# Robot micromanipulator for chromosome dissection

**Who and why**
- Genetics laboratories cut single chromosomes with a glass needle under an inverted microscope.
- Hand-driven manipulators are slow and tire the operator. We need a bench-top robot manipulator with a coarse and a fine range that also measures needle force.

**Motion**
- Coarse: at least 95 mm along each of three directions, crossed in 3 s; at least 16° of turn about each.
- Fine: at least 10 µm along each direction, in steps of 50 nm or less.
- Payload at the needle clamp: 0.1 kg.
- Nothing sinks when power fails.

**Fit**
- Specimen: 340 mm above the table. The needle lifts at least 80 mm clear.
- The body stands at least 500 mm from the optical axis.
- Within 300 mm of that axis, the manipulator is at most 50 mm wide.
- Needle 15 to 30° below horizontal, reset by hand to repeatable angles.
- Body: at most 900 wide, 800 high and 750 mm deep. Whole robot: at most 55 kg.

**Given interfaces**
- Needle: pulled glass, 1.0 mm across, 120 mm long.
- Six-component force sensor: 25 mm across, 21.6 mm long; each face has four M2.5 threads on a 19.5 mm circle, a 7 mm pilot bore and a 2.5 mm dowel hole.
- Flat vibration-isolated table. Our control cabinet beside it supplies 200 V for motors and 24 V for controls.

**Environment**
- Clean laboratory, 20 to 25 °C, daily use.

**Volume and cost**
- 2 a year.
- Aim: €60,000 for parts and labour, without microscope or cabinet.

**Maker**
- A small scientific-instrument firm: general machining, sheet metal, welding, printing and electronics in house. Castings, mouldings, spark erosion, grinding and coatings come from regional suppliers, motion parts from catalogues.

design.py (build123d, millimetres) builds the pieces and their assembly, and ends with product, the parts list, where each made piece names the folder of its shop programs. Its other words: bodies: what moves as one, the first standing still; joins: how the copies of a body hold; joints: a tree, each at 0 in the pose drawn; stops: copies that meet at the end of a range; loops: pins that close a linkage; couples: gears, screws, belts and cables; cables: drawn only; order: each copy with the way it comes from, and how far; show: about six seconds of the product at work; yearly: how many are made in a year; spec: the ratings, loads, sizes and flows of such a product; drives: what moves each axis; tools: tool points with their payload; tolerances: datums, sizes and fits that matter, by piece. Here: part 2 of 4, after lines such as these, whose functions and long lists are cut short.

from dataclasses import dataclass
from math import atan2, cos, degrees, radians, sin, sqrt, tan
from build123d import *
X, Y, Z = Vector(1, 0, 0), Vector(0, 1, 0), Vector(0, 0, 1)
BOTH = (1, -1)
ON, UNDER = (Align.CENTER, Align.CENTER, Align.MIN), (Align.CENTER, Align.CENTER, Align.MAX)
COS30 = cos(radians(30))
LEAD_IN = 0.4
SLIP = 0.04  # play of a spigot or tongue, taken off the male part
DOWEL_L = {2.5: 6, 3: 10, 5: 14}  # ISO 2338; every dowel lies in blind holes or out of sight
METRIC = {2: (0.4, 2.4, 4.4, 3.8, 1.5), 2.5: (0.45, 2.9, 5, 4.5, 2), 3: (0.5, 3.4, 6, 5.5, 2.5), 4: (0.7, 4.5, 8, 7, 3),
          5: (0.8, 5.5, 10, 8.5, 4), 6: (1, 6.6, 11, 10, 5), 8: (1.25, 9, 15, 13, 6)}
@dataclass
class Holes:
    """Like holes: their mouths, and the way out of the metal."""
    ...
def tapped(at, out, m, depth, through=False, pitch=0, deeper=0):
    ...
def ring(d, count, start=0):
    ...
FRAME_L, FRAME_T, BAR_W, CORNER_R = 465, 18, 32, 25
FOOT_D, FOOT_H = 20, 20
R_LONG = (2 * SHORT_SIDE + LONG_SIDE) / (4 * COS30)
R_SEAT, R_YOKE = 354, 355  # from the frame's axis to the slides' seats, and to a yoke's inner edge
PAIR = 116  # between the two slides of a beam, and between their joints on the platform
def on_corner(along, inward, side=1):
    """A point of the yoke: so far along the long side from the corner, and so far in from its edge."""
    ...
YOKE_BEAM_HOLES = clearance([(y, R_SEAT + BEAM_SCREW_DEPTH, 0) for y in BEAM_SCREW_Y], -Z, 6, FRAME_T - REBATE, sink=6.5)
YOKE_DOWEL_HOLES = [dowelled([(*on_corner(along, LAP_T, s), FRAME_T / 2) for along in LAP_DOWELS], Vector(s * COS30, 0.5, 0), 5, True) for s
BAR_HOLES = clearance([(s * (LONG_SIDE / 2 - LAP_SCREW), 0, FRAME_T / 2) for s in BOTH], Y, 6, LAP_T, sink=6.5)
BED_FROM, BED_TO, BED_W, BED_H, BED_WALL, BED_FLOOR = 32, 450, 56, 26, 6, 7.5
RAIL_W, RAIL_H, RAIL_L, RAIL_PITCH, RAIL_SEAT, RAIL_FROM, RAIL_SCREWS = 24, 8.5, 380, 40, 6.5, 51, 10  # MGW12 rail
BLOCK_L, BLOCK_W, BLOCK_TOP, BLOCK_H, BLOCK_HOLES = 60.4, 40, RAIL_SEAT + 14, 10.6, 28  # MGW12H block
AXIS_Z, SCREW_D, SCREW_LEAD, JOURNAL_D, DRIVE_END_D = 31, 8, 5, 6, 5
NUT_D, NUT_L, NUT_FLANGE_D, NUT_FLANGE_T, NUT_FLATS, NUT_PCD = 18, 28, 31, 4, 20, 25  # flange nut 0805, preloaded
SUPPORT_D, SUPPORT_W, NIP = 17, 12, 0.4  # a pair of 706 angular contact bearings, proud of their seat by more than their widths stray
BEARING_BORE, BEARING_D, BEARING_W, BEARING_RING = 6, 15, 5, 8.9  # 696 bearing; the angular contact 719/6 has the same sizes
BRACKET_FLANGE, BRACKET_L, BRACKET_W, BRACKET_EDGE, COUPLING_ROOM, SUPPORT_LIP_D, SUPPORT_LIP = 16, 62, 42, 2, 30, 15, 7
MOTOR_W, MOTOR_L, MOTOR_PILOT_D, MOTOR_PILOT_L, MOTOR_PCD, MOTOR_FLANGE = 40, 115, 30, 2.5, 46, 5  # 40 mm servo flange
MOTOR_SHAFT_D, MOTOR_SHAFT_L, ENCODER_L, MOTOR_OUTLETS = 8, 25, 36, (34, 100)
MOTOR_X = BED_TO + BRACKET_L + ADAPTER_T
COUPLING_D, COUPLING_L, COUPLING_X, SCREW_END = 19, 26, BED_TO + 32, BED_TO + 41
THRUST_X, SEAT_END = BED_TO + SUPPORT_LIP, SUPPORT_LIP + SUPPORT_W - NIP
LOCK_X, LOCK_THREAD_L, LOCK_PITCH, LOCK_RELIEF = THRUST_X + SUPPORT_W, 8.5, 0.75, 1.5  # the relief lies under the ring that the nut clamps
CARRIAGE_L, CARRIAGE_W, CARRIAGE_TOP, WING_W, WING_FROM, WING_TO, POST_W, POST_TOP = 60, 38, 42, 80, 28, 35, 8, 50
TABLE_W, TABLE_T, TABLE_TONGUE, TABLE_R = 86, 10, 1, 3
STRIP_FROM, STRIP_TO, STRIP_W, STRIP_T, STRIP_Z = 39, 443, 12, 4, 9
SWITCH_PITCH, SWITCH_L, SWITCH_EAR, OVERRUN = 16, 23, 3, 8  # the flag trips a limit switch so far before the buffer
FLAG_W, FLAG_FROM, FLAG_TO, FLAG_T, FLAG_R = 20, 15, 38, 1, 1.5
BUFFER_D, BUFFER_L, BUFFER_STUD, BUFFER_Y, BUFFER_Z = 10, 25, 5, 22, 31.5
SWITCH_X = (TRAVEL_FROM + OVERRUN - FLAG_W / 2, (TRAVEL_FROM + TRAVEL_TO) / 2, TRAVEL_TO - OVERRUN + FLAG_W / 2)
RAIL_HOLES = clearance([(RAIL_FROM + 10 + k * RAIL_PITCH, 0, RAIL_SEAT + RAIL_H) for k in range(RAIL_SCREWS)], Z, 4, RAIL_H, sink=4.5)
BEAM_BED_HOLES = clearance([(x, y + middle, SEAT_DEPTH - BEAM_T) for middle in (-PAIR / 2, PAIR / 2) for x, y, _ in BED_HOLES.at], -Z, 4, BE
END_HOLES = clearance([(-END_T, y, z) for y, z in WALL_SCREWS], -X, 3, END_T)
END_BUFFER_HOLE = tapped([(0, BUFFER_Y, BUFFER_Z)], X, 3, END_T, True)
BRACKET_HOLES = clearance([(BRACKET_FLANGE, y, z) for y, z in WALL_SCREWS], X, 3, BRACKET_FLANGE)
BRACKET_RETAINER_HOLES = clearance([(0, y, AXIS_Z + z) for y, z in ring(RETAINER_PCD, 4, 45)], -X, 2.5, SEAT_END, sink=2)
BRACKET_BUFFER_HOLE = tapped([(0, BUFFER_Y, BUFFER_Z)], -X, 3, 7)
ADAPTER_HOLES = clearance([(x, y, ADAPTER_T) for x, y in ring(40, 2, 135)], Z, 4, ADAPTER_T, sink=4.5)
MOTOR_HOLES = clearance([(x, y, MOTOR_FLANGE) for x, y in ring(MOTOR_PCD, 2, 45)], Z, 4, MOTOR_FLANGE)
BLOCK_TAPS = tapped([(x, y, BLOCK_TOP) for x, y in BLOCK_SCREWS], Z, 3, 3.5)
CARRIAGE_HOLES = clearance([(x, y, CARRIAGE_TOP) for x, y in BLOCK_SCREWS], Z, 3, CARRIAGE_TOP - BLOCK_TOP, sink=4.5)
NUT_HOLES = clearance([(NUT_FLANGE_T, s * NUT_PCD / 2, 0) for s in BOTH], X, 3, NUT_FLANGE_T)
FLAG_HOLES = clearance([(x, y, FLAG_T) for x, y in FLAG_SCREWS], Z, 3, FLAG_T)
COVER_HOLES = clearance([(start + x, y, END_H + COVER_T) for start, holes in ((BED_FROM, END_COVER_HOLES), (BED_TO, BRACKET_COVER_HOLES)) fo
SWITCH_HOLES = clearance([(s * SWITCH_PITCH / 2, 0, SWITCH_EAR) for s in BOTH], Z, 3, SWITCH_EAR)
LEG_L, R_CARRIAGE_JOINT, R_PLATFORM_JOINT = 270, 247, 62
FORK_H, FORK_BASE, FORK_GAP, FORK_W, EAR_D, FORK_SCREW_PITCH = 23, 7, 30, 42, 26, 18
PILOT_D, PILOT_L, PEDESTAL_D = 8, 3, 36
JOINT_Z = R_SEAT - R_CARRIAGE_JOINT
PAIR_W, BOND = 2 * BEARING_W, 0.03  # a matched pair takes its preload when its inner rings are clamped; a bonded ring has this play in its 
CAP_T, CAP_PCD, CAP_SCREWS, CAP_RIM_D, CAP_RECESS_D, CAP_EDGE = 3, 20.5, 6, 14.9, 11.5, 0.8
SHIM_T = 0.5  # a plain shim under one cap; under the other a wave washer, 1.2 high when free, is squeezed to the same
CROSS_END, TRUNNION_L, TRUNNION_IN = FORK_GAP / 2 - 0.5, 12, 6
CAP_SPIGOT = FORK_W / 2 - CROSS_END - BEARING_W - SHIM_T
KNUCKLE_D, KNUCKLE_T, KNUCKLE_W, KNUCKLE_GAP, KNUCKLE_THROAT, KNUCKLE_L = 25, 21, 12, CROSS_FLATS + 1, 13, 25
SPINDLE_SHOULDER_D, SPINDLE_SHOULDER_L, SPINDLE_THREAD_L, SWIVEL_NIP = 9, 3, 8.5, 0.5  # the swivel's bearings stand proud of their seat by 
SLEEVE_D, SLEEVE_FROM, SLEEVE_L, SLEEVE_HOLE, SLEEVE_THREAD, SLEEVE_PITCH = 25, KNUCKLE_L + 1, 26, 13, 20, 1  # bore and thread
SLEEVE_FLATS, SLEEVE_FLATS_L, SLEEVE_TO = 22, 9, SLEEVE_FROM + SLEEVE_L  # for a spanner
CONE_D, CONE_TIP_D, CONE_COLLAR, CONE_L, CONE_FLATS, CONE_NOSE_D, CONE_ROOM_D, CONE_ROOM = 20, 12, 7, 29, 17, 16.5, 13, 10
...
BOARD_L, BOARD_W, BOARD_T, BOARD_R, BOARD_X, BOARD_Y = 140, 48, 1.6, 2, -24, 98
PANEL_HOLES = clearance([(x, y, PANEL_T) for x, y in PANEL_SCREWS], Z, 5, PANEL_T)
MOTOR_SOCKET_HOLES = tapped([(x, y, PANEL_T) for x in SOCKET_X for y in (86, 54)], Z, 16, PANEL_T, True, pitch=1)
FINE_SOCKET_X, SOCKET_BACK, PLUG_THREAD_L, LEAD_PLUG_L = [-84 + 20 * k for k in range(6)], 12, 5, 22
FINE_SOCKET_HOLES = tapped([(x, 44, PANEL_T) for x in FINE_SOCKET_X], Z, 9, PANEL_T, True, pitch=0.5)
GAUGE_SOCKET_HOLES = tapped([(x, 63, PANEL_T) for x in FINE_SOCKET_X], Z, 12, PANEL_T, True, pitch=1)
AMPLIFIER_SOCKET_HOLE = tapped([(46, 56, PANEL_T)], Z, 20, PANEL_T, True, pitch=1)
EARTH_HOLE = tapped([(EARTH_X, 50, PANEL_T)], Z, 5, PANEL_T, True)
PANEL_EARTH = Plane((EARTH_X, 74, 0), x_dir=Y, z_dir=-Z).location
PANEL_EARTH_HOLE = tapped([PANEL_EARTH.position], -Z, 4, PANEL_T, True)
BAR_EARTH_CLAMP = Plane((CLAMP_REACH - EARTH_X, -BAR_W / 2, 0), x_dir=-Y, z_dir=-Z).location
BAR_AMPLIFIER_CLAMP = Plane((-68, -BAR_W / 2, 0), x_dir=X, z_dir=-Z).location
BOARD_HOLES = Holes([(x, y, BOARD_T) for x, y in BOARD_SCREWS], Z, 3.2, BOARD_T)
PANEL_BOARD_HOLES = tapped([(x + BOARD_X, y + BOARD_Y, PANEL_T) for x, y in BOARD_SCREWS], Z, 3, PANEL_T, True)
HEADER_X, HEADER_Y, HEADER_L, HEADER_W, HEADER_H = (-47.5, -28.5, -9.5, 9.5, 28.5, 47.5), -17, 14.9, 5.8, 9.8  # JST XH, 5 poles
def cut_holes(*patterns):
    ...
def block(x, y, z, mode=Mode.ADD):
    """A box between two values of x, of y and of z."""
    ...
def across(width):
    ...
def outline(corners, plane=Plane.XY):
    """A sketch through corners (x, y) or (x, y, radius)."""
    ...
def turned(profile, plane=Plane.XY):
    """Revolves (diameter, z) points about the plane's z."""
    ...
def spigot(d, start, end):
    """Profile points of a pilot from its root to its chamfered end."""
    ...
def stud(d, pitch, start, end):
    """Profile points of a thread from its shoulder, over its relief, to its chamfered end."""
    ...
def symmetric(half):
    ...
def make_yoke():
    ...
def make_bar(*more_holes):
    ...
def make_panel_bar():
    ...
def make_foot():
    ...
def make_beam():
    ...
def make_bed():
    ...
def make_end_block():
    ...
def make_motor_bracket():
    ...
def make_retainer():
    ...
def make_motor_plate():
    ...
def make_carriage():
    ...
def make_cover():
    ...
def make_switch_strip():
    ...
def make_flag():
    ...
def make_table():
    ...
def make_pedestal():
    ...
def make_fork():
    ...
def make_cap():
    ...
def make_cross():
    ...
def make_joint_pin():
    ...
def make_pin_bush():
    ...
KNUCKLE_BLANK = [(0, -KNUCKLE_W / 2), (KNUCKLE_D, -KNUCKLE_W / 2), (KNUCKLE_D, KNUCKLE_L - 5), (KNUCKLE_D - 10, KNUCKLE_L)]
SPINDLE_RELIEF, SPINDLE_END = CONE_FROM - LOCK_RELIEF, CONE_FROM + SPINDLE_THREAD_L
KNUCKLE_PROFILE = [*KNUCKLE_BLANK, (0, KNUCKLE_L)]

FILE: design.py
SPINDLE_PROFILE = [*KNUCKLE_BLANK, (SPINDLE_SHOULDER_D, KNUCKLE_L), (SPINDLE_SHOULDER_D, SWIVEL_BEARING_Z), (BEARING_BORE, SWIVEL_BEARING_Z),
                   (BEARING_BORE, SPINDLE_RELIEF), *stud(6, LOCK_PITCH, SPINDLE_RELIEF, SPINDLE_END), (0, SPINDLE_END)]


def make_knuckle(profile=KNUCKLE_PROFILE, holes=(KNUCKLE_SOCKET, KNUCKLE_SOCKET_FLOOR, KNUCKLE_VENT)):
    with BuildPart() as knuckle:
        turned(profile)
        with BuildSketch(Plane.YZ):
            Circle(KNUCKLE_W / 2)
            Rectangle(KNUCKLE_W, SPINDLE_END, align=(Align.CENTER, Align.MIN))
        extrude(amount=KNUCKLE_T / 2, both=True, mode=Mode.INTERSECT)
        block(across(KNUCKLE_GAP), across(KNUCKLE_D), (-KNUCKLE_W, KNUCKLE_THROAT), Mode.SUBTRACT)
        cut_holes(*KNUCKLE_PIN_HOLES, *holes)
    return knuckle.part


def make_spindle_knuckle():
    return make_knuckle(SPINDLE_PROFILE, ())


SLEEVE_OUTSIDE = [(SLEEVE_D - 3, SLEEVE_FROM), (SLEEVE_D, SLEEVE_FROM + 1.5), (SLEEVE_D, SLEEVE_TO - 1), (SLEEVE_D - 2, SLEEVE_TO)]
SLEEVE_SEAT_TO = CONE_FROM - SWIVEL_NIP
SLEEVE_THREAD_FROM = SLEEVE_SEAT_TO + 4
SLEEVE_INSIDE = [(SLEEVE_THREAD, SLEEVE_TO), (SLEEVE_THREAD, SLEEVE_THREAD_FROM), (SLEEVE_THREAD - SLEEVE_PITCH, SLEEVE_THREAD_FROM), (SLEEVE_THREAD - SLEEVE_PITCH, SLEEVE_SEAT_TO),
                 (BEARING_D + 2 * LEAD_IN, SLEEVE_SEAT_TO), (BEARING_D, SLEEVE_SEAT_TO - LEAD_IN), (BEARING_D, SWIVEL_BEARING_Z), (SLEEVE_HOLE, SWIVEL_BEARING_Z), (SLEEVE_HOLE, SLEEVE_FROM)]


def make_sleeve():
    with BuildPart() as sleeve:
        turned(SLEEVE_OUTSIDE + SLEEVE_INSIDE)
        for s in BOTH:
            block((s * SLEEVE_FLATS / 2, s * SLEEVE_D), across(SLEEVE_D), (SLEEVE_FROM, SLEEVE_FROM + SLEEVE_FLATS_L), Mode.SUBTRACT)
    return sleeve.part


CONE_THREAD_FROM, CONE_FLATS_FROM = SLEEVE_THREAD_FROM + 2, CONE_SHOULDER + 1
CONE_PROFILE = [(0, CONE_FROM + CONE_ROOM), (CONE_ROOM_D, CONE_FROM + CONE_ROOM), (CONE_ROOM_D, CONE_FROM), (CONE_NOSE_D, CONE_FROM), (CONE_NOSE_D, CONE_THREAD_FROM),
                *stud(SLEEVE_THREAD, SLEEVE_PITCH, CONE_SHOULDER, CONE_THREAD_FROM)[::-1], (CONE_D, CONE_SHOULDER), (CONE_D, CONE_SHOULDER + CONE_COLLAR), (CONE_TIP_D, CONE_TO), (0, CONE_TO)]


def make_cone():
    with BuildPart() as cone:
        turned(CONE_PROFILE)
        for s in BOTH:
            block((s * CONE_FLATS / 2, s * CONE_D), across(CONE_D), (CONE_FLATS_FROM, CONE_TO), Mode.SUBTRACT)
        cut_holes(CONE_SOCKET, CONE_ROD_HOLE)
    return cone.part


ROD_FROM, ROD_TO, ROD_PITCH = -ROD_PILOT_L - ROD_THREAD_L, ROD_L + ROD_SEAT_L, CONE_ROD_HOLE.pitch
ROD_PROFILE = [(0, ROD_FROM), *stud(ROD_THREAD, ROD_PITCH, -ROD_PILOT_L, ROD_FROM)[::-1], *spigot(ROD_SOCKET_D - ROD_PLAY, 0, -ROD_PILOT_L)[::-1], (ROD_D, ROD_BLEND),
               (ROD_D, ROD_L - ROD_BLEND), (ROD_SOCKET_D + ROD_PRESS, ROD_L), (ROD_SOCKET_D + ROD_PRESS, ROD_TO - ROD_LEAD), (ROD_SOCKET_D - ROD_LEAD, ROD_TO), (0, ROD_TO)]


def make_rod():
    with BuildPart() as rod:
        turned(ROD_PROFILE)
    return rod.part


# ---- Platform and fine stage
def make_platform():
    half = (PLATE_SHORT_R - PLATE_LONG_R / 2) / COS30
    corners = [(*tuple(spot(Rot(0, 0, a), s * half, PLATE_LONG_R))[:2], PLATE_CORNER_R) for a in (0, 120, 240) for s in BOTH]
    with BuildPart() as platform:
        extrude(outline(corners, Plane.YZ.offset(PLATE_FRONT)), PLATE_T, X)
        chamfer(platform.edges().group_by(Axis.X)[0], PLATE_EDGE)
        for joint in PLATFORM_JOINTS:
            turned([(0, PLATE_BACK), (BOSS_D, PLATE_BACK), (BOSS_D, -FORK_H), *spigot(PILOT_D - SLIP, -FORK_H, PILOT_L - FORK_H), (0, PILOT_L - FORK_H)], Plane(joint))
        cut_holes(PLATE_FORK_HOLES, PLATE_NECK_HOLES, PLATE_SEAT, PLATE_DOWEL_HOLE)
    return platform.part


NECK_OUTSIDE = [*spigot(NECK_PILOT_D - SLIP, 0, -NECK_PILOT_L)[::-1], (NECK_D - 2, 0), (NECK_D, 1), (NECK_D, NECK_L - 1), (NECK_D - 2, NECK_L), *spigot(NECK_PILOT_D - SLIP, NECK_L, NECK_L + NECK_PILOT_L)]


def make_neck():
    with BuildPart() as neck:
        turned([(NECK_BORE, -NECK_PILOT_L), *NECK_OUTSIDE, (NECK_BORE, NECK_L + NECK_PILOT_L)])
        cut_holes(NECK_HOLES, *NECK_DOWEL_HOLES)
    return neck.part


def make_fine_base():
    side = [(WALL_BACK, BASE_TOP), (SPINE_FRONT, BASE_TOP), (SPINE_FRONT, SPINE_SLOPE[0], BASE_R), (SPINE_TOE, SPINE_SLOPE[1]), (SPINE_TOE, SPINE_BOTTOM),
            (WALL_FRONT, SPINE_BOTTOM), (WALL_FRONT, WALL_BOTTOM, BASE_R), (WALL_BACK, WALL_BOTTOM)]
    with BuildPart() as base:
        extrude(outline(side, Plane.XZ.offset(-SPINE_Y[0])), SPINE_Y[1] - SPINE_Y[0], Y)
        block((WALL_FRONT, WALL_BACK), WALL_Y, (WALL_BOTTOM, BASE_TOP))
        block(POST_X, (POST_NEAR, SPINE_Y[0]), POST_Z)
        cut_holes(BASE_NECK_HOLES, BASE_SEAT, FLEX_SEAT_HOLES[0], FLEX_SEAT_HOLES[2], BASE_ANGLE_HOLES, BASE_BOX_HOLES, CLAMP_TAPS[0], CLAMP_TAPS[2], BASE_EARTH_HOLE)
        cut_holes(BASE_DOWEL_HOLE, POST_DOWEL_HOLE, FLEX_SEAT_DOWELS[0], FLEX_SEAT_DOWELS[2], BASE_CLAMP_TAPS)
    return base.part


def make_fine_angle():
    near = POST_NEAR - ANGLE_T
    plan = [(SPINE_FRONT, near, ANGLE_R), (ANGLE_BACK, near), (ANGLE_BACK, POST_NEAR), (POST_X[0], POST_NEAR), (POST_X[0], ANGLE_FAR), (SPINE_FRONT, ANGLE_FAR)]
    with BuildPart() as angle:
        extrude(outline(plan, Plane.XY.offset(ANGLE_BOTTOM)), BASE_TOP - ANGLE_BOTTOM, Z)
        cut_holes(ANGLE_HOLES, FLEX_SEAT_HOLES[1], CLAMP_TAPS[1], ANGLE_DOWEL_HOLE, FLEX_SEAT_DOWELS[1])
    return angle.part


def make_flexure_plate():
    inner, outer = SLIDER_W / 2, SLIDER_W / 2 + LEAF_L
    front, back = LEAF_X
    slider_room = symmetric([(inner, -SLIDER_L), (inner, back - LEAF_T / 2, LEAF_R), (outer, back - LEAF_T / 2, LEAF_R), (outer, -SLIDER_ROOM, LEAF_R)])
    with BuildPart() as plate:
        with BuildSketch():
            RectangleRounded(FLEX_L, FLEX_W, FLEX_R, align=(Align.MAX, Align.CENTER))
            add(outline([(x, y, *r) for y, x, *r in slider_room]), mode=Mode.SUBTRACT)
            for start, end in ((back + LEAF_T / 2, front - LEAF_T / 2), (front + LEAF_T / 2, LEAF_L)):
                with Locations(*[((start + end) / 2, y) for y in across(inner + outer)]):
                    RectangleRounded(end - start, LEAF_L, LEAF_R, mode=Mode.SUBTRACT)
        extrude(amount=FLEX_T / 2, both=True)
        for s in BOTH:  # slider and leaves stand clear of the seat
            with BuildSketch(Plane.XY.offset(s * FLEX_T / 2)):
                RectangleRounded(2 * SLIDER_ROOM, 2 * outer, LEAF_R)
            extrude(amount=-s * FLEX_RELIEF, mode=Mode.SUBTRACT)
        with BuildSketch(Plane.XY.offset(FLEX_T / 2)):
            with Locations((STACK_POCKET_END, 0)):
                RectangleRounded(-SLIDER_L - STACK_POCKET_END, STACK_POCKET_W, STACK_POCKET_R, align=(Align.MIN, Align.CENTER))
        extrude(amount=-(FLEX_T + STACK_POCKET_W) / 2, mode=Mode.SUBTRACT)
        cut_holes(FLEX_HOLES, FLEX_DOWEL_HOLES, FLEX_STRUT_HOLE, FLEX_PRELOAD_HOLE)
    return plate.part


TIP_SEAT_OUTSIDE = [(TIP_SEAT_D, -TIP_SEAT_T), (TIP_SEAT_D, 0), *spigot(FLEX_STRUT_HOLE.core - SLIP, 0, TIP_SEAT_SHANK)]


def make_tip_seat():
    with BuildPart() as seat:
        turned([(0, CUP_D / 2 - TIP_SEAT_T), (CUP_D, -TIP_SEAT_T), *TIP_SEAT_OUTSIDE, (0, TIP_SEAT_SHANK)])
    return seat.part


STRUT_PROFILE = [(0, -STRUT_STUD_L), *stud(4, METRIC[4][0], 0, -STRUT_STUD_L)[::-1], (STRUT_D, 0), (STRUT_D, STRUT_FREE), (0, STRUT_FREE)]


def make_strut():
    with BuildPart() as strut:
        turned(STRUT_PROFILE)
        with BuildSketch(Plane.XZ):
            with Locations(*[(STRUT_NECK_D / 2, z) for z in STRUT_NECKS]):
                RectangleRounded(STRUT_D, STRUT_NECK_L, STRUT_NECK_R, align=(Align.MIN, Align.CENTER))
        revolve(axis=Axis.Z, mode=Mode.SUBTRACT)
        for s in BOTH:  # a spanner holds collar and head, so that no neck is twisted
            block((s * STRUT_FLATS / 2, s * STRUT_D), across(STRUT_D), (0, STRUT_FREE), Mode.SUBTRACT)
        cut_holes(STRUT_HOLE)
    return strut.part


def make_fine_platform():
    keel = [(HEAD_X[0], HEAD_Z[1]), (HEAD_X[0], HEAD_Z[0]), (KEEL_X[0], HEAD_Z[0], KEEL_R), (KEEL_X[0], KEEL_BOTTOM), (KEEL_X[1], KEEL_BOTTOM), (KEEL_X[1], KEEL_STEP), (HEAD_X[1], KEEL_STEP, KEEL_R), (HEAD_X[1], HEAD_Z[1])]
    with BuildPart() as fine:
        extrude(outline(keel, Plane.XZ.offset(-KEEL_Y[0])), KEEL_Y[1] - KEEL_Y[0], Y)
        block(HEAD_X, HEAD_Y, HEAD_Z)
        cut_holes(*STRUT_SCREW_HOLES, HEAD_SHOE_HOLES, HEAD_DOWEL_HOLES)
    return fine.part


# ---- End effector
def make_arm_shoe():
    rise = RISER_L / 2 * tan(radians(ARM_RISE))
    with BuildPart() as shoe:
        with BuildSketch():
            RectangleRounded(SHOE_L, SHOE_W, SHOE_R)
        extrude(amount=SHOE_T)
        extrude(outline([(-RISER_L / 2, SHOE_T), (RISER_L / 2, SHOE_T), (RISER_L / 2, RISER_H - rise), (-RISER_L / 2, RISER_H + rise)], Plane.XZ), RISER_W / 2, both=True)
        cut_holes(SHOE_HOLES, SHOE_ARM_HOLES, SHOE_DOWEL_HOLES, RISER_DOWEL_HOLES)
    return shoe.part


ARM_PROFILE = [(0, -ARM_TAIL), (ARM_D - 2, -ARM_TAIL), (ARM_D, 1 - ARM_TAIL), (ARM_D, ARM_L - ARM_FLANGE_T), (SENSOR_D, ARM_L - ARM_FLANGE_T), (SENSOR_D, ARM_L),
               *spigot(SENSOR_PILOT_D - SLIP, ARM_L, ARM_L + SENSOR_PILOT_L), (0, ARM_L + SENSOR_PILOT_L)]


def make_arm():
    with BuildPart() as arm:
        turned(ARM_PROFILE)
        for s in BOTH:
            block((s * ARM_FLAT, s * ARM_D), across(ARM_D), (-ARM_TAIL, ARM_FLAT_L - ARM_TAIL), Mode.SUBTRACT)
        cut_holes(ARM_HOLES, ARM_SENSOR_HOLES, ARM_DOWEL_HOLES, FLANGE_DOWEL_HOLE)
    return arm.part


LUG_TOP = LUG_PIVOT + LUG_W / 2
LUG_PROFILE = [(0, -SENSOR_PILOT_L), *spigot(SENSOR_PILOT_D - SLIP, 0, -SENSOR_PILOT_L)[::-1], (SENSOR_D, 0), (SENSOR_D, LUG_DISC_T), (0, LUG_DISC_T)]


LUG_TEETH = Plane((0, LUG_T / 2 + TEETH_PLANE, LUG_PIVOT), x_dir=X, z_dir=Y).location
SWIVEL_TEETH = Plane((0, -TEETH_PLANE, 0), x_dir=X, z_dir=-Y).location * Rot(0, 0, NEEDLE_DIP + 180 / TEETH)


def face_teeth(place):
    """A raised ring; its V grooves deepen outward, so that the flanks of two such rings lie flat on each other."""
    turned([(TEETH_BORE, -TEETH_PLANE), (TEETH_D, -TEETH_PLANE), (TEETH_D, TEETH_CREST), (TEETH_BORE, TEETH_CREST)], Plane(place))
    for k in range(TEETH):
        radial = Plane(place * Rot(0, 0, k * 360 / TEETH) * Rot(0, degrees(atan2(TEETH_SLOPE, 1)), 0))
        vee = outline([(0, 0), (1, 1), (-1, 1)], Plane(radial.origin + radial.x_dir * (TEETH_BORE / 2 - 0.5), x_dir=radial.y_dir, z_dir=radial.x_dir))
        extrude(vee, (TEETH_D - TEETH_BORE) / 2 + 1, radial.x_dir, mode=Mode.SUBTRACT)


def make_sensor_lug():
    with BuildPart() as lug:
        turned(LUG_PROFILE)
        block(across(LUG_W), across(LUG_T), (LUG_DISC_T, LUG_TOP))
        face_teeth(LUG_TEETH)
        cut_holes(LUG_HOLES, LUG_PIVOT_HOLE, LUG_DOWEL_HOLE)
    return lug.part


def make_needle_swivel():
    with BuildPart() as swivel:
        with BuildSketch(Plane.XZ):
            Circle(SWIVEL_W / 2)
            Rectangle(SWIVEL_DROP + SWIVEL_W / 2, SWIVEL_W, align=(Align.MIN, Align.CENTER))
        extrude(amount=-SWIVEL_T)
        face_teeth(SWIVEL_TEETH)
        cut_holes(SWIVEL_PIVOT_HOLE, SWIVEL_HOLDER_HOLE, SWIVEL_SCREW_HOLE)
    return swivel.part


HOLDER_RELIEF = HOLDER_FRONT - HOLDER_THREAD_L - 2

HOLDER_PROFILE = [(0, -HOLDER_BACK), *spigot(HOLDER_D, HOLDER_RELIEF, -HOLDER_BACK)[::-1],
                  *stud(HOLDER_D, 0.5, HOLDER_RELIEF, HOLDER_FRONT), (HOLDER_MOUTH, HOLDER_FRONT), (HOLDER_BORE, HOLDER_FRONT - (HOLDER_MOUTH - HOLDER_BORE) * STEEP),
                  (HOLDER_BORE, HOLDER_FRONT - HOLDER_BORE_L), (0, HOLDER_FRONT - HOLDER_BORE_L)]


def make_needle_holder():
    with BuildPart() as holder:
        turned(HOLDER_PROFILE)
    return holder.part


CHUCK_FROM = -HOLDER_THREAD_L + 1
CHUCK_OUTSIDE = [(CHUCK_D - 1, CHUCK_FROM), (CHUCK_D, CHUCK_FROM + 0.5), (CHUCK_D, CHUCK_FROM + CHUCK_L - CHUCK_NOSE), (CHUCK_NOSE_D, CHUCK_FROM + CHUCK_L)]
CHUCK_HOLE = tapped([(0, 0, CHUCK_FROM)], -Z, HOLDER_D, 1.5 - CHUCK_FROM, pitch=0.5)
CHUCK_CONE_FROM = GRIP_FROM + GRIP_L - (CHUCK_HOLE.core - GRIP_END_D) * SHALLOW


def make_needle_chuck():
    end, core = CHUCK_FROM + CHUCK_L, CHUCK_HOLE.core
    with BuildPart() as chuck:
        turned([(core, CHUCK_FROM), *CHUCK_OUTSIDE, (CHUCK_MOUTH, end), (HOLDER_BORE, end - (CHUCK_MOUTH - HOLDER_BORE) * STEEP),
                (HOLDER_BORE, CHUCK_CONE_FROM + (core - HOLDER_BORE) * SHALLOW), (core, CHUCK_CONE_FROM)])
        cut_holes(CHUCK_HOLE)
    return chuck.part


# ---- Connector panel
def make_panel():
    with BuildPart() as panel:
        with BuildSketch():
            RectangleRounded(PANEL_W, PANEL_H, PANEL_R, align=(Align.CENTER, Align.MIN))
        extrude(amount=PANEL_T)
        cut_holes(PANEL_HOLES, MOTOR_SOCKET_HOLES, FINE_SOCKET_HOLES, GAUGE_SOCKET_HOLES, AMPLIFIER_SOCKET_HOLE, PANEL_BOARD_HOLES, EARTH_HOLE, PANEL_EARTH_HOLE)
    return panel.part


def make_switch_board():
    with BuildPart() as board:
        with BuildSketch():
            RectangleRounded(BOARD_L, BOARD_W, BOARD_R)
        extrude(amount=BOARD_T)
        cut_holes(BOARD_HOLES)
    return board.part


# ---- Bought parts, to their catalogue sizes
def hexagon(flats, start, end, mode=Mode.ADD):
    with BuildSketch(Plane.XY.offset(start)) as sketch:
        RegularPolygon(flats / 2, 6, major_radius=False)
    extrude(sketch.sketch, end - start, mode=mode)


def make_screw(m, length):
    head, key = METRIC[m][3:]
    with BuildPart() as screw:
        turned([(0, -length), (0.76 * m, -length), (m, 0.12 * m - length), (m, 0), (head, 0), (head, 0.9 * m), (0.9 * head, m), (0, m)])
        hexagon(key, 0.45 * m, m, Mode.SUBTRACT)
    return screw.part


def make_button_screw(m, length):
    head, high, key = 1.9 * m, 0.55 * m, {3: 2, 4: 2.5}[m]
    with BuildPart() as screw:
        turned([(0, -length), (0.77 * m, -length), (m, 0.12 * m - length), (m, 0), (head, 0), (head, 0.15 * high), (0.91 * head, 0.4 * high), (key + 0.6, high), (0, high)])
        hexagon(key, 0.2 * m, high, Mode.SUBTRACT)
    return screw.part


def make_set_screw(m, length):
    with BuildPart() as screw:
        turned([(0, -length), (0.76 * m, -length), (m, 0.12 * m - length), (m, 0), (0, 0)])
        hexagon(m / 2, -m / 2, 0, Mode.SUBTRACT)
    return screw.part


def make_thin_nut(m, flats, height):
    with BuildPart() as nut:
        turned([(m, 0), (flats, 0), (1.2 * flats, 0.08 * flats), (1.2 * flats, height - 0.08 * flats), (flats, height), (m, height)])
        hexagon(flats, 0, height, Mode.INTERSECT)
    return nut.part


def make_lock_nut():
    with BuildPart() as nut:
        turned([(6, 0), (10, 0), (12, 0.6), (12, 4.6), (10, 5.2), (9.4, 5.2), (9.4, 6.3), (8, 7), (6, 7)])
        hexagon(10, 0, 7, Mode.INTERSECT)
    return nut.part


def make_ring(bore, d, width):
    with BuildPart() as bush:
        turned([(bore, 0), (d, 0), (d, width), (bore, width)])
    return bush.part


def make_dowel(d, length):
    with BuildPart() as pin:
        turned([(0, 0), (0.8 * d, 0), (d, 0.1 * d), (d, length - 0.1 * d), (0.8 * d, length), (0, length)])
    return pin.part


def make_rail():
    with BuildPart() as rail:
        block((RAIL_FROM, RAIL_FROM + RAIL_L), across(RAIL_W), (RAIL_SEAT, RAIL_SEAT + RAIL_H))
        for s in BOTH:
            block((RAIL_FROM, RAIL_FROM + RAIL_L), (s * (RAIL_W / 2 - 1), s * RAIL_W), (RAIL_SEAT + 4.5, RAIL_SEAT + 6.5), Mode.SUBTRACT)
        cut_holes(RAIL_HOLES)
    return rail.part


def make_guide_block():
    with BuildPart() as guide:
        block(across(BLOCK_L), across(BLOCK_W), (BLOCK_TOP - BLOCK_H, BLOCK_TOP))
        block(across(BLOCK_L), across(RAIL_W + 0.1), (RAIL_SEAT, RAIL_SEAT + RAIL_H + 0.05), Mode.SUBTRACT)
        for s in BOTH:
            block(across(BLOCK_L), (s * (RAIL_W / 2 - 0.95), s * (RAIL_W / 2 + 1)), (RAIL_SEAT + 4.55, RAIL_SEAT + 6.45))
        cut_holes(BLOCK_TAPS)
    return guide.part


def make_ball_screw():
    start = BED_FROM - BEARING_W
    with BuildPart() as screw:
        turned([(0, start), *spigot(JOURNAL_D, BED_FROM, start)[::-1], (SCREW_D, BED_FROM), (SCREW_D, THRUST_X), (JOURNAL_D, THRUST_X), (JOURNAL_D, LOCK_X - LOCK_RELIEF),
                *stud(JOURNAL_D, LOCK_PITCH, LOCK_X - LOCK_RELIEF, LOCK_X + LOCK_THREAD_L)[:-1], *spigot(DRIVE_END_D, LOCK_X + LOCK_THREAD_L, SCREW_END), (0, SCREW_END)], Plane.YZ)
    return screw.part


def make_ball_nut():
    bore, body = SCREW_D + 0.1, NUT_D - SLIP / 2
    with BuildPart() as nut:
        turned([(bore, NUT_FLANGE_T - NUT_L), (body, NUT_FLANGE_T - NUT_L), (body, 0), (NUT_FLANGE_D, 0), (NUT_FLANGE_D, NUT_FLANGE_T), (bore, NUT_FLANGE_T)], Plane.YZ)
        block(across(2 * NUT_L), across(NUT_FLANGE_D), across(NUT_FLATS), Mode.INTERSECT)
        cut_holes(NUT_HOLES)
    return nut.part


def make_coupling():
    hub, step = 9, COUPLING_L - 9
    with BuildPart() as coupling:
        turned([(DRIVE_END_D, 0), (COUPLING_D, 0), (COUPLING_D, hub), (COUPLING_D - 3, hub), (COUPLING_D - 3, step), (COUPLING_D, step), (COUPLING_D, COUPLING_L),
                (MOTOR_SHAFT_D, COUPLING_L), (MOTOR_SHAFT_D, hub + 1), (DRIVE_END_D, hub + 1)])
    return coupling.part


ROTOR_D, ROTOR_FROM, ROTOR_TO = 16, 10, 58


def make_servo_motor():
    case = MOTOR_L - ENCODER_L
    with BuildPart() as motor:
        with BuildSketch():
            RectangleRounded(MOTOR_W, MOTOR_W, 3)
        extrude(amount=case)
        with BuildSketch(Plane.XY.offset(case)):
            RectangleRounded(MOTOR_W - 3, MOTOR_W - 3, 3)
        extrude(amount=2)
        with BuildSketch(Plane.XY.offset(case + 2)):
            RectangleRounded(MOTOR_W, MOTOR_W, 3)
        extrude(amount=ENCODER_L - 2)
        chamfer(motor.edges().group_by(Axis.Z)[-1], 2)
        with BuildSketch(Plane.XY.offset(MOTOR_FLANGE)):
            with Locations(*ring(MOTOR_PCD + 4, 4, 45)):
                RectangleRounded(11, 11, 3.8)
        extrude(amount=MOTOR_L, mode=Mode.SUBTRACT)
        turned([(0, 0), *spigot(MOTOR_PILOT_D - SLIP / 2, 0, -MOTOR_PILOT_L), (0, -MOTOR_PILOT_L)])
        for z in MOTOR_OUTLETS:
            block((MOTOR_W / 2, MOTOR_W / 2 + 9), across(14), (z - 9, z + 9))
        Cylinder((MOTOR_SHAFT_D + 0.1) / 2, 2 * case, mode=Mode.SUBTRACT)
        with Locations((0, 0, ROTOR_FROM - 0.1)):
            Cylinder(ROTOR_D / 2 + 0.3, ROTOR_TO - ROTOR_FROM + 0.2, align=ON, mode=Mode.SUBTRACT)
        cut_holes(MOTOR_HOLES)
    return motor.part


def make_motor_rotor():
    tail = MOTOR_L - ENCODER_L - 1
    with BuildPart() as rotor:
        turned([(0, -MOTOR_SHAFT_L), *spigot(MOTOR_SHAFT_D, ROTOR_FROM, -MOTOR_SHAFT_L)[::-1], (ROTOR_D, ROTOR_FROM), (ROTOR_D, ROTOR_TO), (MOTOR_SHAFT_D, ROTOR_TO), (MOTOR_SHAFT_D, tail), (0, tail)])
    return rotor.part


def make_buffer():
    with BuildPart() as buffer:
        turned([(0, -BUFFER_STUD), (3, -BUFFER_STUD), (3, 0), (BUFFER_D, 0), (BUFFER_D, BUFFER_L - 1), (BUFFER_D - 2, BUFFER_L), (0, BUFFER_L)])
    return buffer.part


def make_limit_switch():
    slot = (WING_W - BED_W + FLAG_T) / 2 - STRIP_T
    with BuildPart() as switch:
        block(across(SWITCH_L), across(8), (0, SWITCH_EAR))
        block(across(9), (-6, 11), (0, slot + 6))
        block(across(9), (2, 11), (slot - 2.5, slot + 2.5), Mode.SUBTRACT)
        cut_holes(SWITCH_HOLES)
    return switch.part


def make_piezo_stack():
    back, nose = STACK_FRONT - STACK_L, STACK_FRONT - TIP_IN - 0.5
    with BuildPart() as stack:
        turned([(0, back + CUP_D / 2), (CUP_D, back), (STACK_D, back), (STACK_D, STACK_FRONT), (BALL_D + 0.05, STACK_FRONT), (BALL_D + 0.05, nose), (0, nose)], Plane.YZ)
        block((STACK_OUTLET - 3, STACK_OUTLET + 3), across(4), (0, STACK_OUTLET_H))
    return stack.part


def make_piezo_tip():
    with BuildPart() as tip:
        Cylinder(BALL_D / 2, TIP_BALL - STACK_FRONT + TIP_IN, align=UNDER)
        Sphere(BALL_D / 2)
    return tip.part


def make_preload_screw():
    end = BALL_D / 2 - PRELOAD_L
    with BuildPart() as screw:
        turned([(0, 0), (BALL_D, 0), (BALL_D, -1), (5, -1.5), (5, end), (0, end)])
        Sphere(BALL_D / 2)
        hexagon(2.5, end, end + 2.5, Mode.SUBTRACT)
    return screw.part


def make_sensor_box():
    with BuildPart() as box:
        block(BOX_X, BOX_Y, (POST_Z[0] - BOX_H, POST_Z[0]))
        fillet(box.edges().filter_by(Axis.Z).group_by(Axis.X)[-1], 3)
        for x in BOX_TIE_AT:
            block((x - TIE_W / 2 - 0.5, x + TIE_W / 2 + 0.5), BOX_Y, (POST_Z[0] - BOX_SLOT, POST_Z[0]), Mode.SUBTRACT)
        cut_holes(BOX_HOLES)
    return box.part


def make_sensor_socket():
    with BuildPart() as socket:
        block((BOX_X[0] - BOX_END_T, BOX_X[0]), BOX_Y, (POST_Z[0] - BOX_H, POST_Z[0] - 8))
        fillet(socket.edges().filter_by(Axis.X), 3)
        cut_holes(BOX_PLUG_HOLE)
    return socket.part


def make_sensor_plug():
    with BuildPart() as plug:
        turned([(0, -5), (12, -5), (12, 0), (PLUG_D, 0), (PLUG_D, 18), (PLUG_D - 3, 18), (PLUG_D - 3, 21), (PLUG_D, 21), (PLUG_D, 36), (9, 42), (7, PLUG_L), (0, PLUG_L)])
    return plug.part


def make_force_sensor():
    seat, seam = SENSOR_PILOT_L + 0.5, SENSOR_L - 6
    with BuildPart() as sensor:
        turned([(0, seat), (SENSOR_PILOT_D, seat), (SENSOR_PILOT_D, 0), (SENSOR_D, 0), (SENSOR_D, seam - 1), (SENSOR_D - 2, seam - 1), (SENSOR_D - 2, seam), (SENSOR_D, seam),
                (SENSOR_D, SENSOR_L), (SENSOR_PILOT_D, SENSOR_L), (SENSOR_PILOT_D, SENSOR_L - seat), (0, SENSOR_L - seat)])
        cut_holes(*SENSOR_TAPS, *SENSOR_DOWEL_HOLES)
    return sensor.part


def make_thumb_screw():
    with BuildPart() as screw:
        turned([(0, -KNOB_STUD), (4, -KNOB_STUD), (4, 0), (KNOB_COLLAR_D, 0), (KNOB_COLLAR_D, KNOB_COLLAR_H), (KNOB_D, KNOB_COLLAR_H),
                (KNOB_D, KNOB_COLLAR_H + KNOB_H), (0, KNOB_COLLAR_H + KNOB_H)])
    return screw.part


def make_needle_grip():
    end, taper = GRIP_FROM + GRIP_L, GRIP_D - GRIP_END_D
    with BuildPart() as grip:
        turned([(GRIP_BORE, GRIP_FROM), (GRIP_END_D, GRIP_FROM), (GRIP_D, GRIP_FROM + taper * STEEP), (GRIP_D, end - taper * SHALLOW), (GRIP_END_D, end), (GRIP_BORE, end)])
        block(across(0.2), across(GRIP_D), (GRIP_FROM, GRIP_FROM + 0.45 * GRIP_L), Mode.SUBTRACT)
        block(across(GRIP_D), across(0.2), (end - 0.45 * GRIP_L, end), Mode.SUBTRACT)
    return grip.part


def make_needle():
    with BuildPart() as needle:
        turned([(0, -HOLDER_BORE_L), (NEEDLE_GLASS_D, -HOLDER_BORE_L), (NEEDLE_GLASS_D, NEEDLE_FREE - NEEDLE_TAPER), (0.1, NEEDLE_FREE), (0, NEEDLE_FREE)])
    return needle.part


def make_cable_tie():
    lead = (ARM_D + SENSOR_LEAD_D) / 2 + 0.3
    with BuildPart() as tie:
        with BuildSketch():
            for grow, mode in ((TIE_T, Mode.ADD), (0, Mode.SUBTRACT)):
                Circle(ARM_D / 2 + grow, mode=mode)
                with Locations((0, 0)):
                    SlotCenterPoint((lead / 2, 0), (lead, 0), SENSOR_LEAD_D + 0.6 + 2 * grow, mode=mode)
        extrude(amount=TIE_W / 2, both=True)
        block((-ARM_D / 2 - 0.5, -ARM_D / 2 - 6), across(6), across(TIE_W + 3))
        block((-ARM_D / 2 - 6, -ARM_D / 2 - 6 - TIE_TAIL), across(TIE_T), across(TIE_W - 1))
    return tie.part


def make_band(width, height, tail):
    """A cable tie round something square, with its head at one corner."""
    with BuildPart() as band:
        with BuildSketch():
            RectangleRounded(width + 2 * TIE_T, height + 2 * TIE_T, TIE_T)
            Rectangle(width, height, mode=Mode.SUBTRACT)
        extrude(amount=TIE_W / 2, both=True)
        block((width / 2 + TIE_T / 2, width / 2 + 6), (-height / 2, 6 - height / 2), across(TIE_W + 2))
        block((width / 2 + 2, width / 2 + 2 + TIE_T), (-height / 2 - tail, -height / 2), across(TIE_W - 1))
    return band.part


def make_lead_tie():
    bore = 2 * PIEZO_LEAD_D
    with BuildPart() as tie:
        with BuildSketch():
            Circle(bore / 2 + LEAD_TIE_T)
            Circle(bore / 2, mode=Mode.SUBTRACT)
        extrude(amount=LEAD_TIE_W / 2, both=True)
        block((bore / 2 + LEAD_TIE_T / 2, bore / 2 + 4), across(4), across(LEAD_TIE_W + 2))
    return tie.part


def make_lead_clamp(bore):
    """A P-clip: the screw draws its two feet together, and the loop shut."""
    middle = (CLAMP_REACH, CLAMP_T + bore / 2)
    with BuildPart() as clamp:
        with BuildSketch(Plane.YZ):
            with Locations((-CLAMP_W / 2, 0)):
                Rectangle(CLAMP_REACH + CLAMP_W / 2, 2 * CLAMP_T, align=(Align.MIN, Align.MIN))
            with Locations(middle):
                Circle(bore / 2 + CLAMP_T)
                Circle(bore / 2, mode=Mode.SUBTRACT)
            with Locations((-CLAMP_W / 2, CLAMP_T)):
                Rectangle(CLAMP_REACH + CLAMP_W / 2, 0.05, align=(Align.MIN, Align.MIN), mode=Mode.SUBTRACT)
        extrude(amount=CLAMP_W / 2, both=True)
        cut_holes(CLAMP_HOLE)
    return clamp.part


def make_earth_lug():
    with BuildPart() as lug:
        with BuildSketch():
            Circle(4)
            Rectangle(8, EARTH_LUG_D - 1, align=(Align.MIN, Align.CENTER))
            Circle(4.3 / 2, mode=Mode.SUBTRACT)
        extrude(amount=EARTH_LUG_T)
        turned([(0, 7), (EARTH_LUG_D, 7), (EARTH_LUG_D, EARTH_LUG_L), (0, EARTH_LUG_L)], Plane.YZ.shift_origin((0, 0, EARTH_LUG_D / 2 + 0.1)))
    return lug.part


def make_joiner(thick, wide, long):
    """Socket, plug and latch; the latch of a flat one lies on its broad side."""
    with BuildPart() as joiner:
        block(across(thick), across(wide), (-long / 2, 0))
        block(across(thick - 2 * JOINER_WALL), across(wide - 2 * JOINER_WALL), (0, long / 2))
        if thick < wide:
            block((0, thick / 2 + 1), across(4), (-4, 10))
        else:
            block(across(4), (-wide / 2 - 1, 0), (-4, 10))
    return joiner.part


def make_earth_stud():
    with BuildPart() as earth:
        turned([(0, -PANEL_T), (5, -PANEL_T), (5, 0), (10, 0), (10, 1), (5, 1), (5, 16), (0, 16)])
        for z in (1, 7):
            hexagon(8, z, z + 4)
    return earth.part


def make_socket(thread, flats, plug):
    """A keyed feed-through: it screws into the panel from the front, and takes a plug on each side."""
    barrel, floor = thread - 1.2, PLUG_THREAD_L + 1 - SOCKET_BACK
    with BuildPart() as socket:
        turned([(0, floor), (plug, floor), (plug, -SOCKET_BACK), (barrel, -SOCKET_BACK), (barrel, -PANEL_T), (thread, -PANEL_T), (thread, 0),
                (thread - 2, 0), (thread - 2, thread * 0.8), (thread - 4, thread * 0.8), (thread - 4, 4), (0, 4)])
        hexagon(flats, 0, 3)
        block(across(1.5), (thread / 2 - 3, thread / 2 - 1.5), (4, thread * 0.8))
    return socket.part


def make_lead_plug(thread):
    """Its knurled coupling turns on its body."""
    with BuildPart() as plug:
        turned([(0, -PLUG_THREAD_L), (thread, -PLUG_THREAD_L), (thread, 0), (thread + 2.5, 0), (thread + 2.5, 9), (thread, 9), (thread, 16), (thread / 2 + 1.5, LEAD_PLUG_L), (0, LEAD_PLUG_L)])
    return plug.part


def make_spacer():
    with BuildPart() as spacer:
        hexagon(5.5, 0, SPACER_H)
        Cylinder(1.5, PANEL_T, align=UNDER)
        cut_holes(Holes([(0, 0, SPACER_H)], Z, 3, 6))
    return spacer.part


def make_header():
    with BuildPart() as header:
        Box(HEADER_L, HEADER_W, HEADER_H, align=ON)
        block(across(1.5), (HEADER_W / 2 - 1, HEADER_W / 2), (2, HEADER_H), Mode.SUBTRACT)
    return header.part


# ---- Where things stand
def frame(origin, x_dir, z_dir):
    return Plane(origin, x_dir=x_dir, z_dir=z_dir).location


ALONG_X = frame((0, 0, 0), Y, X)
MIDDLE = Pos(0, 0, FOOT_H + R_LONG)
SIDES = [MIDDLE * Rot(a, 0, 0) for a in (0, 120, 240)]  # top, near, far
BEAMS = [side * Pos(0, 0, R_SEAT) * Rot(180, 0, 0) for side in SIDES]
YOKES = [side * frame((x, 0, 0), Y * s, X * s) for x, s in ((0, 1), (FRAME_L, -1)) for side in SIDES]
BARS = [side * frame((x, 0, -R_LONG), -Y, X) for x in (0, FRAME_L - FRAME_T) for side in SIDES]  # bottom, far, near
OUTER = (-1, 1) * 3  # the side of each slide that faces away from its twin
SLIDES = [beam * Pos(0, s * PAIR / 2, 0) for beam in BEAMS for s in OUTER[:2]]
PLATFORM = Pos(*POSE_AT) * Rot(0, POSE_PITCH, 0)
LOW_FORKS = [PLATFORM * joint for joint in PLATFORM_JOINTS]


def carriage_x(slide, joint):
    """Where a carriage stands when its leg ends at that point."""
    gap = joint - spot(slide, 0, 0, JOINT_Z)
    return joint.X + sqrt(LEG_L ** 2 - gap.Y ** 2 - gap.Z ** 2)


CARRIAGE_X = [carriage_x(slide, fork.position) for slide, fork in zip(SLIDES, LOW_FORKS)]
CARRIAGES = [slide * Pos(x, 0, 0) for slide, x in zip(SLIDES, CARRIAGE_X)]
HIGH_FORKS = [carriage * Pos(0, 0, JOINT_Z) for carriage in CARRIAGES]
FORKS = HIGH_FORKS + LOW_FORKS
ROD_WAYS = [(other.position - fork.position).normalized() for fork, other in zip(FORKS, LOW_FORKS + HIGH_FORKS)]
PIN_WAYS = [heading(fork, Y).cross(way).normalized() for fork, way in zip(FORKS, ROD_WAYS)]
CROSSES = [frame(fork.position, pin, pin.cross(heading(fork, Y))) for fork, pin in zip(FORKS, PIN_WAYS)]
KNUCKLES = [frame(fork.position, pin, way) for fork, pin, way in zip(FORKS, PIN_WAYS, ROD_WAYS)]
EARS = [fork * frame((0, s * FORK_W / 2, 0), X, Y * s) for fork in FORKS for s in BOTH]
SPINDLES = KNUCKLES[:6]
END_BLOCKS = [slide * Pos(BED_FROM, 0, 0) for slide in SLIDES]
BRACKETS = [slide * Pos(BED_TO, 0, 0) for slide in SLIDES]
SCREW_AXES = [slide * Pos(0, 0, AXIS_Z) * ALONG_X for slide in SLIDES]
ADAPTERS = [axis * Pos(0, 0, BED_TO + BRACKET_L) for axis in SCREW_AXES]
LEAD_SIDE = (*OUTER[:5], -1)
MOTORS = [axis * Pos(0, 0, MOTOR_X) * Rot(0, 0, 90 - 90 * s) for axis, s in zip(SCREW_AXES, LEAD_SIDE)]
NUTS = [carriage * Pos(CARRIAGE_L / 2, 0, AXIS_Z) for carriage in CARRIAGES]
TABLES = [carriage * Pos(0, 0, POST_TOP) for carriage in CARRIAGES]
STRIPS = [slide * frame((SWITCH_X[1], s * BED_W / 2, STRIP_Z + 2), X * -s, Y * s) for slide, s in zip(SLIDES, OUTER)]
SWITCHES = [strip * Pos(x - SWITCH_X[1], 0, STRIP_T) for strip in STRIPS for x in SWITCH_X]
FLAGS = [carriage * frame((0, s * WING_W / 2, 0), X * -s, Y * s) for carriage, s in zip(CARRIAGES, OUTER)]
NECK = PLATFORM * frame((PLATE_FRONT, 0, 0), Y, -X)
PLATES = [PLATFORM * piezo for piezo in PIEZOS]
STRUTS = [PLATFORM * piezo * ALONG_X for piezo in PIEZOS]
PLUG = PLATFORM * BOX_PLUG_HOLE.mouths[0]
ARM = PLATFORM * SHOE * ARM_ON_SHOE
SENSOR = ARM * Pos(0, 0, ARM_L)
LUG = SENSOR * Pos(0, 0, SENSOR_L)
SWIVEL = LUG * Pos(0, LUG_T / 2 + 2 * TEETH_PLANE, LUG_PIVOT) * Rot(0, NEEDLE_DIP, 0)
HOLDER = SWIVEL * Pos(SWIVEL_DROP, SWIVEL_T / 2, 0)
CHUCK = HOLDER * Pos(0, 0, HOLDER_FRONT)
NEEDLE_TIP = spot(CHUCK, 0, 0, NEEDLE_FREE)
PANEL = frame((FRAME_L, 0, FOOT_H + 1), Y, X)
BOARD = PANEL * Pos(BOARD_X, BOARD_Y, PANEL_T + SPACER_H)
PINS = [knuckle * ALONG_X for knuckle in KNUCKLES]
CLIPS = [PLATFORM * clamp * Pos(0, 0, SPACER_H) for clamp in CLAMPS]
AMPLIFIER_CLIPS = [PLATFORM * BASE_AMPLIFIER_CLAMP, BARS[3] * BAR_AMPLIFIER_CLAMP]
EARTH_CLIPS = [PLATFORM * BASE_EARTH_CLAMP, BARS[3] * BAR_EARTH_CLAMP]
EARTH_LUGS = [PLATFORM * BASE_EARTH, PANEL * PANEL_EARTH]
MOTOR_PLUGS, FINE_PLUGS, GAUGE_PLUGS, AMPLIFIER_PLUGS = ([PANEL * mouth * Pos(0, 0, -SOCKET_BACK) * Rot(180, 0, 0) for mouth in holes.mouths]
                                                         for holes in (MOTOR_SOCKET_HOLES, FINE_SOCKET_HOLES, GAUGE_SOCKET_HOLES, AMPLIFIER_SOCKET_HOLE))
DOWN_BAR = Vector(0, 0.5, -COS30)
JOINER_X = (FRAME_L + POWER_JOINER[0] / 2, FRAME_L + POWER_JOINER[0] + 1 + ENCODER_JOINER[0] / 2)
JOINERS = [SIDES[0] * frame((x, *on_corner(JOINER_AT, inward)), X, DOWN_BAR) for inward in (40, 25) for x in JOINER_X]
LANES = [4 * lane for lane in range(8)]  # the leads of the fine stage lie side by side: the amplifier's, six stacks', earth
HANGS = [frame((-40 - shift, -205 - shift, 95), (0, -0.6, 0.75), (-0.2, -0.75, -0.6)) for shift in LANES]
COILS, COIL_R = [frame((-30 + shift, -345 - shift, 40), (0.8, -0.6, 0), (-0.6, -0.8, 0)) for shift in LANES], 37
LEAD_TIES = [*HANGS[2:7:2], COILS[1] * frame((-COIL_R, 0, 4), -X, -Y), COILS[3] * frame((-COIL_R, 0, 4), -X, -Y), COILS[4] * frame((COIL_R, 0, 1), X, Y)]


def screws(places, holes, screw):
    return [place * seat * screw for place in places for seat in holes.seats]


def dowels(places, patterns, dowel):
    half = DOWEL_L[round(patterns[0].d, 1)] / 2
    return [place * mouth * Pos(0, 0, -half) * dowel for place in places for holes in patterns for mouth in holes.mouths]


if __name__ == "__main__":
    yoke, bar, foot, beam, bed, rail, guide = make_yoke(), make_bar(), make_foot(), make_beam(), make_bed(), make_rail(), make_guide_block()
    end_block, bracket, retainer, adapter, carriage = make_end_block(), make_motor_bracket(), make_retainer(), make_motor_plate(), make_carriage()
    ball_screw, ball_nut, coupling, motor, rotor = make_ball_screw(), make_ball_nut(), make_coupling(), make_servo_motor(), make_motor_rotor()
    cover, strip, flag, switch, buffer, table = make_cover(), make_switch_strip(), make_flag(), make_limit_switch(), make_buffer(), make_table()
    pedestal, fork, cap, cross, pin, rod = make_pedestal(), make_fork(), make_cap(), make_cross(), make_joint_pin(), make_rod()
    knuckle, spindle, sleeve, cone = make_knuckle(), make_spindle_knuckle(), make_sleeve(), make_cone()
    flexure, tip_seat, strut, stack, tip, tie = make_flexure_plate(), make_tip_seat(), make_strut(), make_piezo_stack(), make_piezo_tip(), make_cable_tie()
    inner_696, outer_696 = make_ring(BEARING_BORE, BEARING_RING, BEARING_W), make_ring(BEARING_RING + 0.1, BEARING_D, BEARING_W)
    inner_706, outer_706 = make_ring(JOURNAL_D, 10.4, SUPPORT_W), make_ring(10.5, SUPPORT_D, SUPPORT_W)
    inner_719, outer_719 = make_ring(BEARING_BORE, 10.4, BEARING_W), make_ring(10.5, BEARING_D, BEARING_W)
    inner_pair, outer_pair = make_ring(BEARING_BORE, 10.4, PAIR_W), make_ring(10.5, BEARING_D, PAIR_W)
    bush, trunnion, lock_nut, preload_screw, preload_nut = make_pin_bush(), make_dowel(BEARING_BORE, TRUNNION_L), make_lock_nut(), make_preload_screw(), make_thin_nut(5, 8, 2.7)
    shim, wave_washer = make_ring(CAP_RECESS_D, CAP_RIM_D, SHIM_T), make_ring(CAP_RECESS_D, CAP_RIM_D - 0.1, SHIM_T)
    button, button_4, lug, lead_tie = make_button_screw(3, 6), make_button_screw(4, 6), make_earth_lug(), make_lead_tie()
    clip, earth_clip, power_joiner, encoder_joiner = make_lead_clamp(CLAMP_BORE), make_lead_clamp(EARTH_CLAMP_BORE), make_joiner(*POWER_JOINER), make_joiner(*ENCODER_JOINER)
    motor_socket, fine_socket, gauge_socket, spacer, header = make_socket(16, 19, 12), make_socket(9, 11, 6), make_socket(12, 14, 8), make_spacer(), make_header()
    motor_plug, fine_plug, gauge_plug = (make_lead_plug(d) for d in (12, 6, 8))
    dowel_25, dowel_3, dowel_5 = (make_dowel(d, length) for d, length in DOWEL_L.items())
    bar_tie, box_tie = make_band(FRAME_T + LOOM_T, BAR_W, 2), make_band(BOX_Y[1] - BOX_Y[0], BOX_H - BOX_SLOT, TIE_TAIL)
    m2x8, m25x8, m25x20, m3x6, m3x10, m3x12, m3x20, m3x22 = (make_screw(m, n) for m, n in ((2, 8), (2.5, 8), (2.5, 20), (3, 6), (3, 10), (3, 12), (3, 20), (3, 22)))
    m4x10, m4x12, m4x16, m4x20, m4x25, m4x35 = (make_screw(4, n) for n in (10, 12, 16, 20, 25, 35))
    m5x14, m5x55, m6x20 = make_screw(5, 14), make_screw(5, 55), make_screw(6, 20)
    assembly = Compound(children=[
        *[p * beam for p in BEAMS],  # Beam
        *[p * yoke for p in YOKES],  # Yoke
        *screws(YOKES, YOKE_BEAM_HOLES, m6x20),  # Beam screw
        *dowels(YOKES, YOKE_DOWEL_HOLES, dowel_5),  # Lap dowel
        *[BARS[k] * bar for k in (0, 1, 2, 4, 5)],  # Bar
        BARS[3] * make_panel_bar(),  # Panel bar-1
        *screws([BARS[k] for k in (1, 2, 4, 5)], BAR_HOLES, m6x20),  # Bar screw
        *[BARS[k] * mouth * Rot(180, 0, 0) * foot for k in (0, 3) for mouth in BAR_HOLES.mouths],  # Foot
        *[p * bed for p in SLIDES],  # Bed
        *screws(BEAMS, BEAM_BED_HOLES, m4x16),  # Bed screw
        *[p * rail for p in SLIDES],  # Rail
        *screws(SLIDES, RAIL_HOLES, m4x10),  # Rail screw
        *[p * guide for p in CARRIAGES],  # Guide block
        *[p * carriage for p in CARRIAGES],  # Carriage
        *screws(CARRIAGES, CARRIAGE_HOLES, m3x20),  # Carriage screw
        *[p * Pos(0, 0, AXIS_Z) * ball_screw for p in SLIDES],  # Ball screw
        *[p * ball_nut for p in NUTS],  # Ball nut
        *screws(NUTS, NUT_HOLES, m3x10),  # Nut screw
        *[p * end_block for p in END_BLOCKS],  # End block
        *screws(END_BLOCKS, END_HOLES, m3x20),  # End block screw
        *[p * Pos(0, 0, BED_FROM - BEARING_W) * outer_696 for p in SCREW_AXES],  # End bearing outer
        *[p * Pos(0, 0, BED_FROM - BEARING_W) * inner_696 for p in SCREW_AXES],  # End bearing inner
        *[p * bracket for p in BRACKETS],  # Motor bracket

        *screws(BRACKETS, BRACKET_HOLES, m3x22),  # Bracket screw
        *[p * Pos(0, 0, THRUST_X) * outer_706 for p in SCREW_AXES],  # Thrust bearing outer
        *[p * Pos(0, 0, THRUST_X) * inner_706 for p in SCREW_AXES],  # Thrust bearing inner
        *[p * Pos(0, 0, LOCK_X) * retainer for p in SCREW_AXES],  # Retainer
        *screws(BRACKETS, BRACKET_RETAINER_HOLES, m25x20),  # Retainer screw
        *[p * Pos(0, 0, LOCK_X) * lock_nut for p in SCREW_AXES],  # Lock nut
        *[p * Pos(0, 0, COUPLING_X) * coupling for p in SCREW_AXES],  # Coupling
        *[p * adapter for p in ADAPTERS],  # Motor plate
        *screws(ADAPTERS, ADAPTER_HOLES, m4x12),  # Motor plate screw
        *[p * motor for p in MOTORS],  # Servo motor
        *[p * rotor for p in MOTORS],  # Motor rotor
        *screws(MOTORS, MOTOR_HOLES, m4x12),  # Motor screw
        *[p * hole.mouths[0] * buffer for pair in zip(END_BLOCKS, BRACKETS) for p, hole in zip(pair, (END_BUFFER_HOLE, BRACKET_BUFFER_HOLE))],  # Buffer
        *[p * strip for p in STRIPS],  # Switch strip
        *[p * switch for p in SWITCHES],  # Limit switch
        *screws(SWITCHES, SWITCH_HOLES, m3x12),  # Switch screw
        *[p * flag for p in FLAGS],  # Flag
        *screws(FLAGS, FLAG_HOLES, button),  # Flag screw
        *[p * cover for p in SLIDES],  # Cover
        *screws(SLIDES, COVER_HOLES, button),  # Cover screw
        *[p * table for p in TABLES],  # Table
        *screws(TABLES, TABLE_HOLES, m4x12),  # Table screw
        *[p * Pos(0, 0, TABLE_T) * pedestal for p in TABLES],  # Pedestal
        *screws(TABLES, TABLE_FORK_HOLES, m4x35),  # Pedestal screw
        *[p * fork for p in FORKS],  # Fork
        *[p * cross for p in CROSSES],  # Cross
        *[p * hole.mouths[0] * Pos(0, 0, -TRUNNION_IN) * trunnion for p in CROSSES for hole in TRUNNION_HOLES],  # Trunnion pin
        *[p * Pos(0, 0, -CAP_SPIGOT - SHIM_T - BEARING_W) * outer_719 for p in EARS],  # Joint bearing outer
        *[p * Pos(0, 0, -CAP_SPIGOT - SHIM_T - BEARING_W) * inner_719 for p in EARS],  # Joint bearing inner
        *[p * Pos(0, 0, -CAP_SPIGOT - SHIM_T) * shim for p in EARS[::2]],  # Shim
        *[p * Pos(0, 0, -CAP_SPIGOT - SHIM_T) * wave_washer for p in EARS[1::2]],  # Wave washer
        *[p * cap for p in EARS],  # Cap
        *screws(EARS, CAP_HOLES, m2x8),  # Cap screw
        *[p * Pos(0, 0, -PAIR_W / 2) * outer_pair for p in PINS],  # Yaw bearing outer
        *[p * Pos(0, 0, -PAIR_W / 2) * inner_pair for p in PINS],  # Yaw bearing inner
        *[p * pin for p in PINS],  # Joint pin
        *[p * bush for p in PINS],  # Pin bush
        *[p * Pos(0, 0, KNUCKLE_T / 2) * button_4 for p in PINS],  # Pin screw
        *[p * spindle for p in SPINDLES],  # Spindle knuckle
        *[p * Pos(0, 0, SWIVEL_BEARING_Z) * outer_pair for p in SPINDLES],  # Swivel bearing outer
        *[p * Pos(0, 0, SWIVEL_BEARING_Z) * inner_pair for p in SPINDLES],  # Swivel bearing inner
        *[p * Pos(0, 0, CONE_FROM) * lock_nut for p in SPINDLES],  # Spindle nut
        *[p * sleeve for p in SPINDLES],  # Swivel sleeve
        *[p * cone for p in SPINDLES],  # Rod cone
        *[p * Pos(0, 0, CONE_TO) * rod for p in SPINDLES],  # Rod
        *[p * knuckle for p in KNUCKLES[6:]],  # Rod knuckle
        PLATFORM * make_platform(),  # Platform-1
        *screws([PLATFORM], PLATE_FORK_HOLES, m4x25),  # Fork screw
        NECK * make_neck(),  # Neck-1
